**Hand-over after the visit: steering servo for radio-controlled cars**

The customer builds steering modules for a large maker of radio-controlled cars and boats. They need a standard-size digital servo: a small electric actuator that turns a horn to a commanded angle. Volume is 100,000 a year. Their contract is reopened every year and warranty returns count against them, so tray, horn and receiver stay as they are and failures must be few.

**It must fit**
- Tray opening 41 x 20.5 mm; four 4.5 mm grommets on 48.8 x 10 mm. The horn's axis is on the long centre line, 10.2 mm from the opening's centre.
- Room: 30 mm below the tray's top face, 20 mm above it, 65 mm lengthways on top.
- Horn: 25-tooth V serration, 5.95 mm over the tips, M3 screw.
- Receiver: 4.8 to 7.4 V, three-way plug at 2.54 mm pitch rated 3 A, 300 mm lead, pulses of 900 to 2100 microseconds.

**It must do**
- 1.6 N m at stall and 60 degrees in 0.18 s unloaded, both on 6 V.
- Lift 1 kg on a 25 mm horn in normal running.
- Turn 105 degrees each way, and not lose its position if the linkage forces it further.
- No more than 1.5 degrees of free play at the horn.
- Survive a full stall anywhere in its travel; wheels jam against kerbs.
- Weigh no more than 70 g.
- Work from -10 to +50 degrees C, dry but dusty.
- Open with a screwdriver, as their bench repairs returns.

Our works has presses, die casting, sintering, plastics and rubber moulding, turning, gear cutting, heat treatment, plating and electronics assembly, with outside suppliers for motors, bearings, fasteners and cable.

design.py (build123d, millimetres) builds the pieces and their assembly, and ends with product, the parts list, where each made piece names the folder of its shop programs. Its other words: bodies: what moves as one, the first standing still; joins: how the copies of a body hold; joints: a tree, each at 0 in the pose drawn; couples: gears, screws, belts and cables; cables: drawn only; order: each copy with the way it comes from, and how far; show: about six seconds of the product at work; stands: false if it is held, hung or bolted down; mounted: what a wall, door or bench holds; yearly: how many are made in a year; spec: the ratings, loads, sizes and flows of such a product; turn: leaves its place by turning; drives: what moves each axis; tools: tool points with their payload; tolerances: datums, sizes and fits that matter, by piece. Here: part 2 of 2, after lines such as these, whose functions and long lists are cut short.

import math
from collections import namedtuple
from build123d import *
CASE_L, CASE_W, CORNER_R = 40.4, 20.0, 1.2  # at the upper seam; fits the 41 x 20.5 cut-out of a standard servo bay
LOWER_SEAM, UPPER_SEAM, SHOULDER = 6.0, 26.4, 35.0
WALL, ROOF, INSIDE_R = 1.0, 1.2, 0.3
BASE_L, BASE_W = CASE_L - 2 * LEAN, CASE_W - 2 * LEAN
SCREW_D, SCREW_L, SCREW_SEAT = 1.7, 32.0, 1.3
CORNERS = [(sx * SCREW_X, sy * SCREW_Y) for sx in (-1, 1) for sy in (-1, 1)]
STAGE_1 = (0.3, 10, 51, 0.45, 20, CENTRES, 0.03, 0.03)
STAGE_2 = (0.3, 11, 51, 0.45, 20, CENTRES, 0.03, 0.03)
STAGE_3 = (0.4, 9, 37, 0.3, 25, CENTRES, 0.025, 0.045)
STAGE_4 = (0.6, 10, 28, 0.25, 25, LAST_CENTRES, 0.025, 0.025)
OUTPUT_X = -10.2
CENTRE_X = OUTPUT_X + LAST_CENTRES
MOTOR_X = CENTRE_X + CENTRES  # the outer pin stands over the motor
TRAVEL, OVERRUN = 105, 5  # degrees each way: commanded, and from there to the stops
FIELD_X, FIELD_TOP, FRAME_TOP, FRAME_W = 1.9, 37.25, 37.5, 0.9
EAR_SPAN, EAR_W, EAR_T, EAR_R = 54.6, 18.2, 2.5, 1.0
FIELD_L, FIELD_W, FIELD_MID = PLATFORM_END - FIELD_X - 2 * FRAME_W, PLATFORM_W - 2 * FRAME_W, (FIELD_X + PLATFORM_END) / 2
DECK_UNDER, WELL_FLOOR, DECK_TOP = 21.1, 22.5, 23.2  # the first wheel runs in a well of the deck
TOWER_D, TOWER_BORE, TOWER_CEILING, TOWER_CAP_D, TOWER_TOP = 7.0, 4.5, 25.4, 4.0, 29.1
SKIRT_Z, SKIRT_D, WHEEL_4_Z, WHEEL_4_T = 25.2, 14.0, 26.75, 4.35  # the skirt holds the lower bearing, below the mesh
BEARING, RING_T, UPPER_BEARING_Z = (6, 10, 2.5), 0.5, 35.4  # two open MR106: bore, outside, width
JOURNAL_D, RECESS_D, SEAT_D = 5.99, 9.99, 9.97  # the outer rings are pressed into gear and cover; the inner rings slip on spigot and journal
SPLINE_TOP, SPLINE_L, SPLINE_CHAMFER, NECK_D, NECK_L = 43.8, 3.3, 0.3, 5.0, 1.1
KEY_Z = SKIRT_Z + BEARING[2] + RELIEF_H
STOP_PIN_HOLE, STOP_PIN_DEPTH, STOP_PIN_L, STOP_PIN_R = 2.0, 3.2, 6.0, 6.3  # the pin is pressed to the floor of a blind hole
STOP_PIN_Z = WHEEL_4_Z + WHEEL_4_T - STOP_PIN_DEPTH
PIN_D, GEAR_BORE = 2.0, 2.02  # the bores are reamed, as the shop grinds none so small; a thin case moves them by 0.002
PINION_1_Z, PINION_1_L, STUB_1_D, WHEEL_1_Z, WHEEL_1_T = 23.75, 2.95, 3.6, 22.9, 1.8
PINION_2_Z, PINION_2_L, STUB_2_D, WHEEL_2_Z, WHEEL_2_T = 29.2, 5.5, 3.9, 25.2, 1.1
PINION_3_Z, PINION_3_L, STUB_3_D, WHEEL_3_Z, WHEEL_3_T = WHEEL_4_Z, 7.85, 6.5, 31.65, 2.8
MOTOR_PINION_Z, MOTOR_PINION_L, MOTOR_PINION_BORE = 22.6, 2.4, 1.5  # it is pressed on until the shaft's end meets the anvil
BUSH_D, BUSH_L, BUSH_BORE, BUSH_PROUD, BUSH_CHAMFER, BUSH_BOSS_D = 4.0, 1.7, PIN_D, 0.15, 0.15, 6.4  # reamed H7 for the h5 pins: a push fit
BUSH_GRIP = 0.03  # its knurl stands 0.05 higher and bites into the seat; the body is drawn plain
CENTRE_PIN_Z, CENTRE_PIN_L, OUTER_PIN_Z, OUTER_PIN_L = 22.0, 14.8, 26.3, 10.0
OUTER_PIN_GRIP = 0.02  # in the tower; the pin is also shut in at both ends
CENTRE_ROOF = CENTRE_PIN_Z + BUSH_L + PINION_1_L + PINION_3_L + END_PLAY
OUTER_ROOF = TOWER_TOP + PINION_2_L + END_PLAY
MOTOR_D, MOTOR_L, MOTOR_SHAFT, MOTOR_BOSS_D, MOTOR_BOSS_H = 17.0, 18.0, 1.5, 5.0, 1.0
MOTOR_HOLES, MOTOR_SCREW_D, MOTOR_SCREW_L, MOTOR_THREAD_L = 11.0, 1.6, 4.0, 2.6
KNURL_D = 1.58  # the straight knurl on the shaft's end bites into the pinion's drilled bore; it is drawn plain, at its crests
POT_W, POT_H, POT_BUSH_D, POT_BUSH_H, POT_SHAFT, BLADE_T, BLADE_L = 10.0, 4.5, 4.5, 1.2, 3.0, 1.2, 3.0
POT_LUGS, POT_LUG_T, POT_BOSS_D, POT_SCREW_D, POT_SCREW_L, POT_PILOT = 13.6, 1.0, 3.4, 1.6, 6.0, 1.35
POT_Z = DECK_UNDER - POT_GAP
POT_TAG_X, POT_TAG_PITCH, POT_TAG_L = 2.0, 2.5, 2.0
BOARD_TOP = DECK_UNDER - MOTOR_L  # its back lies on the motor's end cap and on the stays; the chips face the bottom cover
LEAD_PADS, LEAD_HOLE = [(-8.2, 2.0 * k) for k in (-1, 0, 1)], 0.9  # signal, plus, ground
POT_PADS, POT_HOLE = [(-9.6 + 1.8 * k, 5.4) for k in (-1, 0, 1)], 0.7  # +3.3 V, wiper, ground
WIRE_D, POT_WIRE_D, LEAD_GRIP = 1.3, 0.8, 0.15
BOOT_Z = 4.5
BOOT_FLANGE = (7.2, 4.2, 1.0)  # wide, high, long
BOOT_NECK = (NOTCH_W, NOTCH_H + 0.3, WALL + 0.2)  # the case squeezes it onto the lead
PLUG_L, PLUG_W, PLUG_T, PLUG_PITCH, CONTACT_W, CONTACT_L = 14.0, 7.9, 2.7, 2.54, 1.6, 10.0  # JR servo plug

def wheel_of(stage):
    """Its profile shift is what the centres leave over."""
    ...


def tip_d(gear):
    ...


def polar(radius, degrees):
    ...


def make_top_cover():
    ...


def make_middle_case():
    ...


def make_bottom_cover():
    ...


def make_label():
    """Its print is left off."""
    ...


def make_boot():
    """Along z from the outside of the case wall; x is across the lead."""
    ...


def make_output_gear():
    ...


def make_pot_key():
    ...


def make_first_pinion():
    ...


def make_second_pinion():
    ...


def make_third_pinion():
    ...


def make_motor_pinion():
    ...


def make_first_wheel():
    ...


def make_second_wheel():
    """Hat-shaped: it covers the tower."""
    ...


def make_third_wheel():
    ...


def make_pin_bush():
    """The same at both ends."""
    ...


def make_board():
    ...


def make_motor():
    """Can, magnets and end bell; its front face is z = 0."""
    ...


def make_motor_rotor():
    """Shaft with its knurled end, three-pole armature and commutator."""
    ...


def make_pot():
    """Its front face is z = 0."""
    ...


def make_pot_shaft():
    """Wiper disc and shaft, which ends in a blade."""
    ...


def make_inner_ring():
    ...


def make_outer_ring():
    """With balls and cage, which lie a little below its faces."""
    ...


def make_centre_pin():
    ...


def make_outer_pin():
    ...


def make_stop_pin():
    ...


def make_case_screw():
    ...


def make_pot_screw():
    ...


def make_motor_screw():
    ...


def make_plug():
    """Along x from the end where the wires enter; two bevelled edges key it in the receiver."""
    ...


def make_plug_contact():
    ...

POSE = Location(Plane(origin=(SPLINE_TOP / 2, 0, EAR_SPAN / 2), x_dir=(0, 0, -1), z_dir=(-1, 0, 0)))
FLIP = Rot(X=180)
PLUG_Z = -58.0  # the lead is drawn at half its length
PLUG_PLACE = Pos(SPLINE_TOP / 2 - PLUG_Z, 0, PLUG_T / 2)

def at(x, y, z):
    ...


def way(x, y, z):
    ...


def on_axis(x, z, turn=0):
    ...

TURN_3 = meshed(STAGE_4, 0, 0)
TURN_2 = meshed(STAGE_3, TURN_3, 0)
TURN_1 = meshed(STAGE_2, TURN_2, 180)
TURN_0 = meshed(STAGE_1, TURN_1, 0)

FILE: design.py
if __name__ == "__main__":
    case_screw, motor_screw, pot_screw = make_case_screw(), make_motor_screw(), make_pot_screw()
    pin_bush, plug_contact, inner_ring, outer_ring = make_pin_bush(), make_plug_contact(), make_inner_ring(), make_outer_ring()
    assembly = Compound(children=[
        POSE * make_middle_case(),  # Middle case-1
        POSE * make_top_cover(),  # Top cover-1
        POSE * make_bottom_cover(),  # Bottom cover-1
        on_axis(FIELD_MID, FIELD_TOP) * make_label(),  # Label-1
        *[POSE * Pos(x, y, SCREW_SEAT) * FLIP * case_screw for x, y in CORNERS],  # Case screw
        POSE * Location(Plane((-BASE_L / 2, 0, BOOT_Z), (0, 1, 0), (-1, 0, 0))) * make_boot(),  # Cable boot-1
        on_axis(OUTPUT_X, SKIRT_Z) * make_output_gear(),  # Output gear-1
        on_axis(OUTPUT_X - STOP_PIN_R, STOP_PIN_Z) * make_stop_pin(),  # Stop pin-1
        on_axis(OUTPUT_X, KEY_Z) * make_pot_key(),  # Potentiometer key-1
        on_axis(OUTPUT_X, UPPER_BEARING_Z) * inner_ring,  # Upper bearing inner ring-1
        on_axis(OUTPUT_X, UPPER_BEARING_Z) * outer_ring,  # Upper bearing outer ring-1
        on_axis(OUTPUT_X, SKIRT_Z) * inner_ring,  # Lower bearing inner ring-1
        on_axis(OUTPUT_X, SKIRT_Z) * outer_ring,  # Lower bearing outer ring-1
        on_axis(CENTRE_X, PINION_3_Z + PINION_3_L, TURN_3) * FLIP * make_third_pinion(),  # Third pinion-1
        on_axis(CENTRE_X, WHEEL_3_Z, TURN_3) * make_third_wheel(),  # Third wheel-1
        on_axis(MOTOR_X, PINION_2_Z, TURN_2) * make_second_pinion(),  # Second pinion-1
        on_axis(MOTOR_X, WHEEL_2_Z, TURN_2) * make_second_wheel(),  # Second wheel-1
        on_axis(CENTRE_X, PINION_1_Z, TURN_1) * make_first_pinion(),  # First pinion-1
        on_axis(CENTRE_X, WHEEL_1_Z, TURN_1) * make_first_wheel(),  # First wheel-1
        on_axis(MOTOR_X, MOTOR_PINION_Z, TURN_0) * make_motor_pinion(),  # Motor pinion-1
        on_axis(CENTRE_X, CENTRE_PIN_Z) * pin_bush,  # Pin bush-1
        on_axis(CENTRE_X, CENTRE_ROOF) * pin_bush,  # Pin bush-2
        on_axis(MOTOR_X, OUTER_ROOF) * pin_bush,  # Pin bush-3
        on_axis(CENTRE_X, CENTRE_PIN_Z) * make_centre_pin(),  # Centre pin-1
        on_axis(MOTOR_X, OUTER_PIN_Z) * make_outer_pin(),  # Outer pin-1
        on_axis(MOTOR_X, DECK_UNDER) * make_motor(),  # Motor-1
        on_axis(MOTOR_X, DECK_UNDER) * make_motor_rotor(),  # Motor rotor-1
        *[POSE * Pos(MOTOR_X, side * MOTOR_HOLES / 2, DECK_TOP) * motor_screw for side in (-1, 1)],  # Motor screw
        on_axis(OUTPUT_X, POT_Z) * make_pot(),  # Potentiometer-1
        on_axis(OUTPUT_X, POT_Z) * make_pot_shaft(),  # Potentiometer shaft-1
        *[POSE * Pos(OUTPUT_X, side * POT_LUGS / 2, POT_Z - POT_H) * FLIP * pot_screw for side in (-1, 1)],  # Potentiometer screw
        on_axis(0, BOARD_TOP) * FLIP * make_board(),  # Control board-1
        PLUG_PLACE * make_plug(),  # Plug-1
        *[PLUG_PLACE * Pos(PLUG_L - 1 - CONTACT_L, k * PLUG_PITCH) * plug_contact for k in (-1, 0, 1)],  # Plug contact
    ])


def lead_wire(k, colour):
    """One core of the flat lead, from its pad through the boot to its contact; k is -1, 0 or 1 across the case."""
    floor, inside, bend = EAR_SPAN / 2 - PLUG_T / 2, BOOT_NECK[2] + BOOT_FLANGE[2] - BASE_L / 2, 3 * WIRE_D
    # The lead's middle line: x, z, its heading in x and z, and how far it is twisted there
    line = [
        (inside, BOOT_Z, -1, 0, 0), (-27.0, BOOT_Z, -1, 0, 0), (-32.8, 2.6, -1, -0.7, 15), (-36.6, -2.3, -0.55, -1, 25),
        (-42.0, -13.3, -0.5, -1, 45), (-44.2, -23.5, 0, -1, 35), (-26.0, -45.5, 1, -0.2, 0), (floor - 8, -49.0, 1, -0.05, 0),
    ]
    # It stands upright in its hole, and arches over the board to the boot
    pad_x, pad_y = LEAD_PADS[k + 1]
    crown = BOARD_TOP + bend + 0.2
    course = [
        ((pad_x, pad_y, BOARD_TOP), (0, 0, 1)),
        ((pad_x - bend, pad_y, crown), (-1, 0, 0)),
        (((pad_x - bend + inside) / 2, (pad_y + k * WIRE_D) / 2, (crown + BOOT_Z) / 2), (-1, -0.25 * k, -1.2)),
    ]
    for x, z, along_x, along_z, twist in line:
        across, aside = polar(k * WIRE_D, twist)
        course.append((Vector(x, across, z) + aside * Vector(-along_z, 0, along_x).normalized(), (along_x, 0, along_z)))
    course += [((floor, k * PLUG_PITCH, z), (0, 0, -1)) for z in (PLUG_Z, PLUG_Z - (PLUG_L - 1 - CONTACT_L))]
    return {"d": WIRE_D, "finish": colour, "through": [["case", at(*point), way(*heading)] for point, heading in course]}


def pot_wire(k, colour):
    """From a tag of the potentiometer to its pad, in a loop that lets the board be wired outside the bay."""
    x, y, top = OUTPUT_X + POT_TAG_X, k * POT_TAG_PITCH, POT_Z - POT_H - POT_TAG_L
    pad_x, pad_y = POT_PADS[k + 1]
    bend, lane = (top - BOARD_TOP) / 4, pad_y + (k - 1) * (POT_WIRE_D + 0.1)
    course = [
        ((x, y, top), (0, 0, -1)),
        ((x + 0.6 * bend, y + 0.55 * (lane - y), top - bend), (1, 0.2 * (lane - y), -0.1)),
        ((x + 2.7 * bend, lane, top - 2 * bend), (0, 0, -1)),
        ((x + 1.7 * bend, lane, top - 3 * bend), (-1, 0, 0)),
        ((pad_x + bend, (2 * lane + pad_y) / 3, top - 3 * bend), (-1, 0.15 * (pad_y - lane), 0)),
        ((pad_x, pad_y, BOARD_TOP), (0, 0, -1)),
    ]
    return {"d": POT_WIRE_D, "finish": colour, "through": [["case", at(*point), way(*heading)] for point, heading in course]}


def hinge(name, x):
    return {"name": name, "type": "hinge", "on": "case", "moves": name, "at": at(x, 0, WHEEL_4_Z), "axis": SHAFT_WAY}


def couple(follows, drive, stage, pinion_copy, wheel_copy):
    return {"follows": follows, "drive": drive, "ratio": -stage[2] / stage[1], "between": [pinion_copy, wheel_copy]}


def put(*copies, side, travel):
    return {"put": list(copies), "from": side, "travel": travel}


SHAFT_WAY, BASE_WAY = way(0, 0, 1), way(0, 0, -1)
CASE_PLASTIC = {"material": "PA6-GF30", "finish": "#2f2e34 plastic"}
BRASS = {"material": "brass C360", "finish": "brass"}
PINION_STEEL = {"material": "case-hardening steel 16MnCr5", "finish": "steel"}
WHEEL_STEEL = {"material": "alloy steel 42CrMo4", "finish": "steel"}  # quenched and tempered before it is cut
MOTOR = f"brushed DC motor 17 x 18, iron core, 6 V, 15200 rpm, stall 9.6 mN m at 2.85 A, knurled shaft {MOTOR_SHAFT}, {KNURL_D} over the knurl, plastic end cap"
POT = "potentiometer 5k linear, 10 mm square, 240 deg, blade shaft"
PLUG = "JR servo plug, 3 crimp contacts at 2.54 mm, 3 A"
MR106 = "ball bearing MR106 6x10x2.5, open"

product = {
    "name": "Standard-size digital servo, 16 kg cm",
    "yearly": 100000,
    "pieces": {
        "Top cover": {"folder": "top_cover", **CASE_PLASTIC},
        "Middle case": {"folder": "middle_case", **CASE_PLASTIC},
        "Bottom cover": {"folder": "bottom_cover", **CASE_PLASTIC},
        "Label": {"folder": "label", "material": "PET", "finish": "#3a3942 plastic"},
        "Cable boot": {"folder": "cable_boot", "material": "rubber NBR", "finish": "black rubber"},
        "Output gear": {"folder": "output_gear", **WHEEL_STEEL},
        "Potentiometer key": {"folder": "pot_key", "material": "PA6", "finish": "white plastic"},
        "Third wheel": {"folder": "third_wheel", **WHEEL_STEEL},
        "Third pinion": {"folder": "third_pinion", **PINION_STEEL},
        "Second wheel": {"folder": "second_wheel", **WHEEL_STEEL},
        "Second pinion": {"folder": "second_pinion", **PINION_STEEL},
        "First wheel": {"folder": "first_wheel", "material": "acetal (POM)", "finish": "white plastic"},
        "First pinion": {"folder": "first_pinion", **PINION_STEEL},
        "Motor pinion": {"folder": "motor_pinion", **BRASS},
        "Pin bush": {"folder": "pin_bush", **BRASS},
        "Control board": {"folder": "control_board", "material": "FR4", "finish": "green plastic"},
        "Motor": {"bought": MOTOR, "material": "steel", "finish": "zinc steel", "grams": 13,
                  "threads": [{"male": False, "d": MOTOR_SCREW_D, "pitch": 0.35, "from": [0, y, 0], "to": [0, y, -MOTOR_THREAD_L]} for y in (-MOTOR_HOLES / 2, MOTOR_HOLES / 2)]},
        "Motor rotor": {"bought": MOTOR, "material": "steel", "finish": "copper", "grams": 6},
        "Potentiometer": {"bought": POT, "material": "PBT-GF30", "finish": "#1f5a3c plastic", "grams": 1.0},
        "Potentiometer shaft": {"bought": POT, "material": "acetal (POM)", "finish": "black plastic", "grams": 0.3},
        "Upper bearing inner ring": {"bought": MR106, "material": "bearing steel 100Cr6", "finish": "steel", "grams": 0.2},
        "Upper bearing outer ring": {"bought": MR106, "material": "bearing steel 100Cr6", "finish": "steel", "grams": 0.4},
        "Lower bearing inner ring": {"bought": MR106, "material": "bearing steel 100Cr6", "finish": "steel", "grams": 0.2},
        "Lower bearing outer ring": {"bought": MR106, "material": "bearing steel 100Cr6", "finish": "steel", "grams": 0.4},
        "Centre pin": {"bought": "hardened and ground pin 2 h5 x 14.8, 60 HRC", "material": "bearing steel 100Cr6", "finish": "steel", "grams": 0.36},
        "Outer pin": {"bought": "hardened and ground pin 2 h5 x 10, 60 HRC", "material": "bearing steel 100Cr6", "finish": "steel", "grams": 0.25},
        "Stop pin": {"bought": "knurled pin 2 x 6, hardened to 45 HRC", "material": "alloy steel 42CrMo4", "finish": "steel", "grams": 0.15},
        "Case screw": {"bought": "TAPPING 1.7x32", "finish": "blackened steel"},
        "Potentiometer screw": {"bought": "TAPPING 1.6x6"},
        "Motor screw": {"bought": "ISO7045 M1.6x4"},  # fitted with thread lock, which is not drawn
        "Plug": {"bought": PLUG, "material": "PBT-GF30", "finish": "black plastic", "grams": 0.3},
        "Plug contact": {"bought": PLUG, "material": "phosphor bronze", "finish": "gold", "grams": 0.08},
    },
    "bodies": {
        "case": ["Middle case-1"],
        "output": ["Output gear-1", "Stop pin-1", "Potentiometer key-1", "Potentiometer shaft-1", "Upper bearing inner ring-1", "Lower bearing outer ring-1"],
        "third gear": ["Third wheel-1", "Third pinion-1"],
        "second gear": ["Second wheel-1", "Second pinion-1"],
        "first gear": ["First wheel-1", "First pinion-1"],
        "rotor": ["Motor rotor-1", "Motor pinion-1"],
    },
    "joins": [
        ["First pinion-1", "First wheel-1", "press"],
        ["Second pinion-1", "Second wheel-1", "press"],
        ["Third pinion-1", "Third wheel-1", "press"],
        ["Motor pinion-1", "Motor rotor-1", "press"],
        ["Stop pin-1", "Output gear-1", "press"],
        ["Potentiometer key-1", "Output gear-1", "press"],
        ["Potentiometer shaft-1", "Potentiometer key-1", "press"],
        ["Lower bearing outer ring-1", "Output gear-1", "press"],
        ["Upper bearing outer ring-1", "Top cover-1", "press"],
        ["Pin bush-1", "Middle case-1", "press"],
        ["Pin bush-2", "Top cover-1", "press"],
        ["Pin bush-3", "Top cover-1", "press"],
        ["Outer pin-1", "Middle case-1", "press"],
        ["Control board-1", "Motor-1", "solder"],  # by the motor's two tags
        ["Label-1", "Top cover-1", "glue"],
    ],
    "joints": [
        {**hinge("output", OUTPUT_X), "range": [-TRAVEL, TRAVEL]},  # the stop pin meets the cover 5 degrees beyond each end
        hinge("third gear", CENTRE_X),
        hinge("second gear", MOTOR_X),
        hinge("first gear", CENTRE_X),
        hinge("rotor", MOTOR_X),
    ],
    "couples": [
        couple("third gear", "output", STAGE_4, "Third pinion-1", "Output gear-1"),
        couple("second gear", "third gear", STAGE_3, "Second pinion-1", "Third wheel-1"),
        couple("first gear", "second gear", STAGE_2, "First pinion-1", "Second wheel-1"),
        couple("rotor", "first gear", STAGE_1, "Motor pinion-1", "First wheel-1"),
    ],
    # On 6 V, behind lead and bridge, the motor stalls at 2.5 A and 8.4 mN m: x 272 x 0.7 gives 1.6 N m. 15200 rpm / 272 is 60 degrees in 0.18 s.
    # The board chops the current at 2.7 A, so a stall on 7.4 V or a reversal at speed gives no more than 1.7 N m.
    # At 1.6 N m the lower bearing carries 158 N, or 193 N with a 25 mm horn, against a static rating of 218 N.
    "drives": [{"joint": "output", "by": ["Motor-1", "Motor rotor-1"], "rated": 0.25, "peak": 1.6, "speed": 333, "brake": False}],
    # The payload hangs on a 25 mm horn, which comes loose; the tool point is put on the spline
    "tools": [{"on": "Output gear-1", "at": at(OUTPUT_X, 0, SPLINE_TOP), "payload_kg": 1.0}],
    # Rail VIN: 4.8 to 7.4 V from the receiver, 2.5 A at stall on 6 V and 2.7 A at most, by the red and brown cores (22 AWG, plug 3 A) to J1; it feeds the H-bridge Q1 to Q4 (rated over 10 A).
    # Rail +3V3: from regulator U2, 10 mA; it feeds the controller U1 and the potentiometer.
    # Motor: driven and braked by the bridge through its two tags, which are soldered into the board at J3.
    # The gate drivers U3 and U4 make each leg's dead time; the shunt R3 gives the motor's current to the controller's comparator and analogue input.
    # Potentiometer: three wires to J2; its wiper goes to the controller's analogue input.
    # Command: pulses of 900 to 2100 us by the orange core to the controller. There is no holding brake or stop button: the host cuts the supply.
    # The controller's program holds the centre and end points, and cuts the drive to a third after 2 s of stall; it is loaded at the test pads and is not part of this design
    "cables": [
        lead_wire(-1, "#f59a2e plastic"), lead_wire(0, "#e2403a plastic"), lead_wire(1, "#9a5548 plastic"),
        pot_wire(-1, "red plastic"), pot_wire(0, "white plastic"), pot_wire(1, "black plastic"),
    ],
    "order": [
        put("Middle case-1", side=SHAFT_WAY, travel=40),
        put("Pin bush-1", side=SHAFT_WAY, travel=10),
        {"group": "motor", "steps": [{"put": ["Motor-1", "Motor rotor-1"]}, put("Motor pinion-1", side=SHAFT_WAY, travel=6)]},
        put("@motor", side=BASE_WAY, travel=25),
        put("Motor screw-1", "Motor screw-2", side=SHAFT_WAY, travel=12),
        put("Potentiometer-1", "Potentiometer shaft-1", side=BASE_WAY, travel=35),
        put("Potentiometer screw-1", "Potentiometer screw-2", side=BASE_WAY, travel=25),
        put("Control board-1", side=BASE_WAY, travel=16),
        put("Cable boot-1", side=BASE_WAY, travel=10),  # it is threaded on the lead before that is soldered, and comes in with the board
        {"group": "first gear", "steps": [{"put": ["First wheel-1"]}, put("First pinion-1", side=SHAFT_WAY, travel=5)]},
        {"put": ["@first gear"], "path": [way(-1, 0, 0), [12 * v for v in SHAFT_WAY]],  # its rim is hooked under the tower's cap, and it is let down level
         "turn": {"at": at(CENTRE_X + tip_d(wheel_of(STAGE_1)) / 2, 0, WHEEL_1_Z + WHEEL_1_T), "axis": way(0, 1, 0), "angle": 22}},
        put("Centre pin-1", "Outer pin-1", side=SHAFT_WAY, travel=16),
        {"group": "second gear", "steps": [{"put": ["Second wheel-1"]}, put("Second pinion-1", side=SHAFT_WAY, travel=6)]},
        put("@second gear", side=SHAFT_WAY, travel=14),
        {"group": "output", "steps": [
            {"put": ["Output gear-1"]},
            put("Stop pin-1", side=SHAFT_WAY, travel=17),
            put("Potentiometer key-1", side=BASE_WAY, travel=8),
            put("Lower bearing outer ring-1", "Lower bearing inner ring-1", side=BASE_WAY, travel=5),
        ]},
        put("@output", side=SHAFT_WAY, travel=14),
        {"group": "third gear", "steps": [{"put": ["Third wheel-1"]}, put("Third pinion-1", side=BASE_WAY, travel=6)]},
        put("@third gear", side=SHAFT_WAY, travel=20),
        {"group": "cover", "steps": [
            {"put": ["Top cover-1"]},
            put("Pin bush-2", "Pin bush-3", side=BASE_WAY, travel=14),
            put("Upper bearing inner ring-1", "Upper bearing outer ring-1", side=BASE_WAY, travel=14),
        ]},
        put("@cover", side=SHAFT_WAY, travel=22),  # teeth and pins are greased first; the grease is not drawn
        put("Bottom cover-1", side=BASE_WAY, travel=10),
        put(*[f"Case screw-{n}" for n in (1, 2, 3, 4)], side=BASE_WAY, travel=36),
        put("Label-1", side=SHAFT_WAY, travel=10),
        put("Plug-1", "Plug contact-1", "Plug contact-2", "Plug contact-3", side=[0, 0, 1], travel=10),  # the lead comes with its plug crimped on
    ],
    "show": [
        {"move": {"output": TRAVEL}, "seconds": 1.2},
        {"move": {"output": -TRAVEL}, "seconds": 2.0},
        {"move": {"output": 45}, "seconds": 1.2},
        {"move": {"output": -30}, "seconds": 0.8},
        {"move": {"output": 0}, "seconds": 0.8},
    ],
    # The seats of the output, the pins and the motor set the gears' centres; the dowels set the two halves to each other.
    "tolerances": {
        "Middle case": {"datums": [[0, CASE_W / 2 - WALL / 2, UPPER_SEAM], [CENTRE_X, 0, CENTRE_PIN_Z + 0.5]],
                        "features": [{"at": [OUTPUT_X, 0, SKIRT_Z + 1], "d": JOURNAL_D, "position": 0.14},
                                     {"at": [MOTOR_X, 0, TOWER_TOP - 1], "d": PIN_D - OUTER_PIN_GRIP, "position": 0.14},
                                     {"at": [MOTOR_X, 0, DECK_UNDER + 0.7], "d": MOTOR_BOSS_D, "position": 0.14}]},
        "Top cover": {"datums": [[0, CASE_W / 2 - WALL / 2, UPPER_SEAM], [CENTRE_X, 0, CENTRE_ROOF + 1]],
                      "features": [{"at": [OUTPUT_X, 0, UPPER_BEARING_Z + 1], "d": SEAT_D, "position": 0.14},
                                   {"at": [MOTOR_X, 0, OUTER_ROOF + 1], "d": BUSH_D - BUSH_GRIP, "position": 0.14}]},
    },
    "stands": False,
    "mounted": ["Top cover-1"],
    "spec": {
        "grams": 58, "volts": 6, "mates": [["Output gear-1", "M3"]], "celsius": [-10, 50],
        "loads": [{"joint": "output", "newton_metres": 1.6}],
    },
}
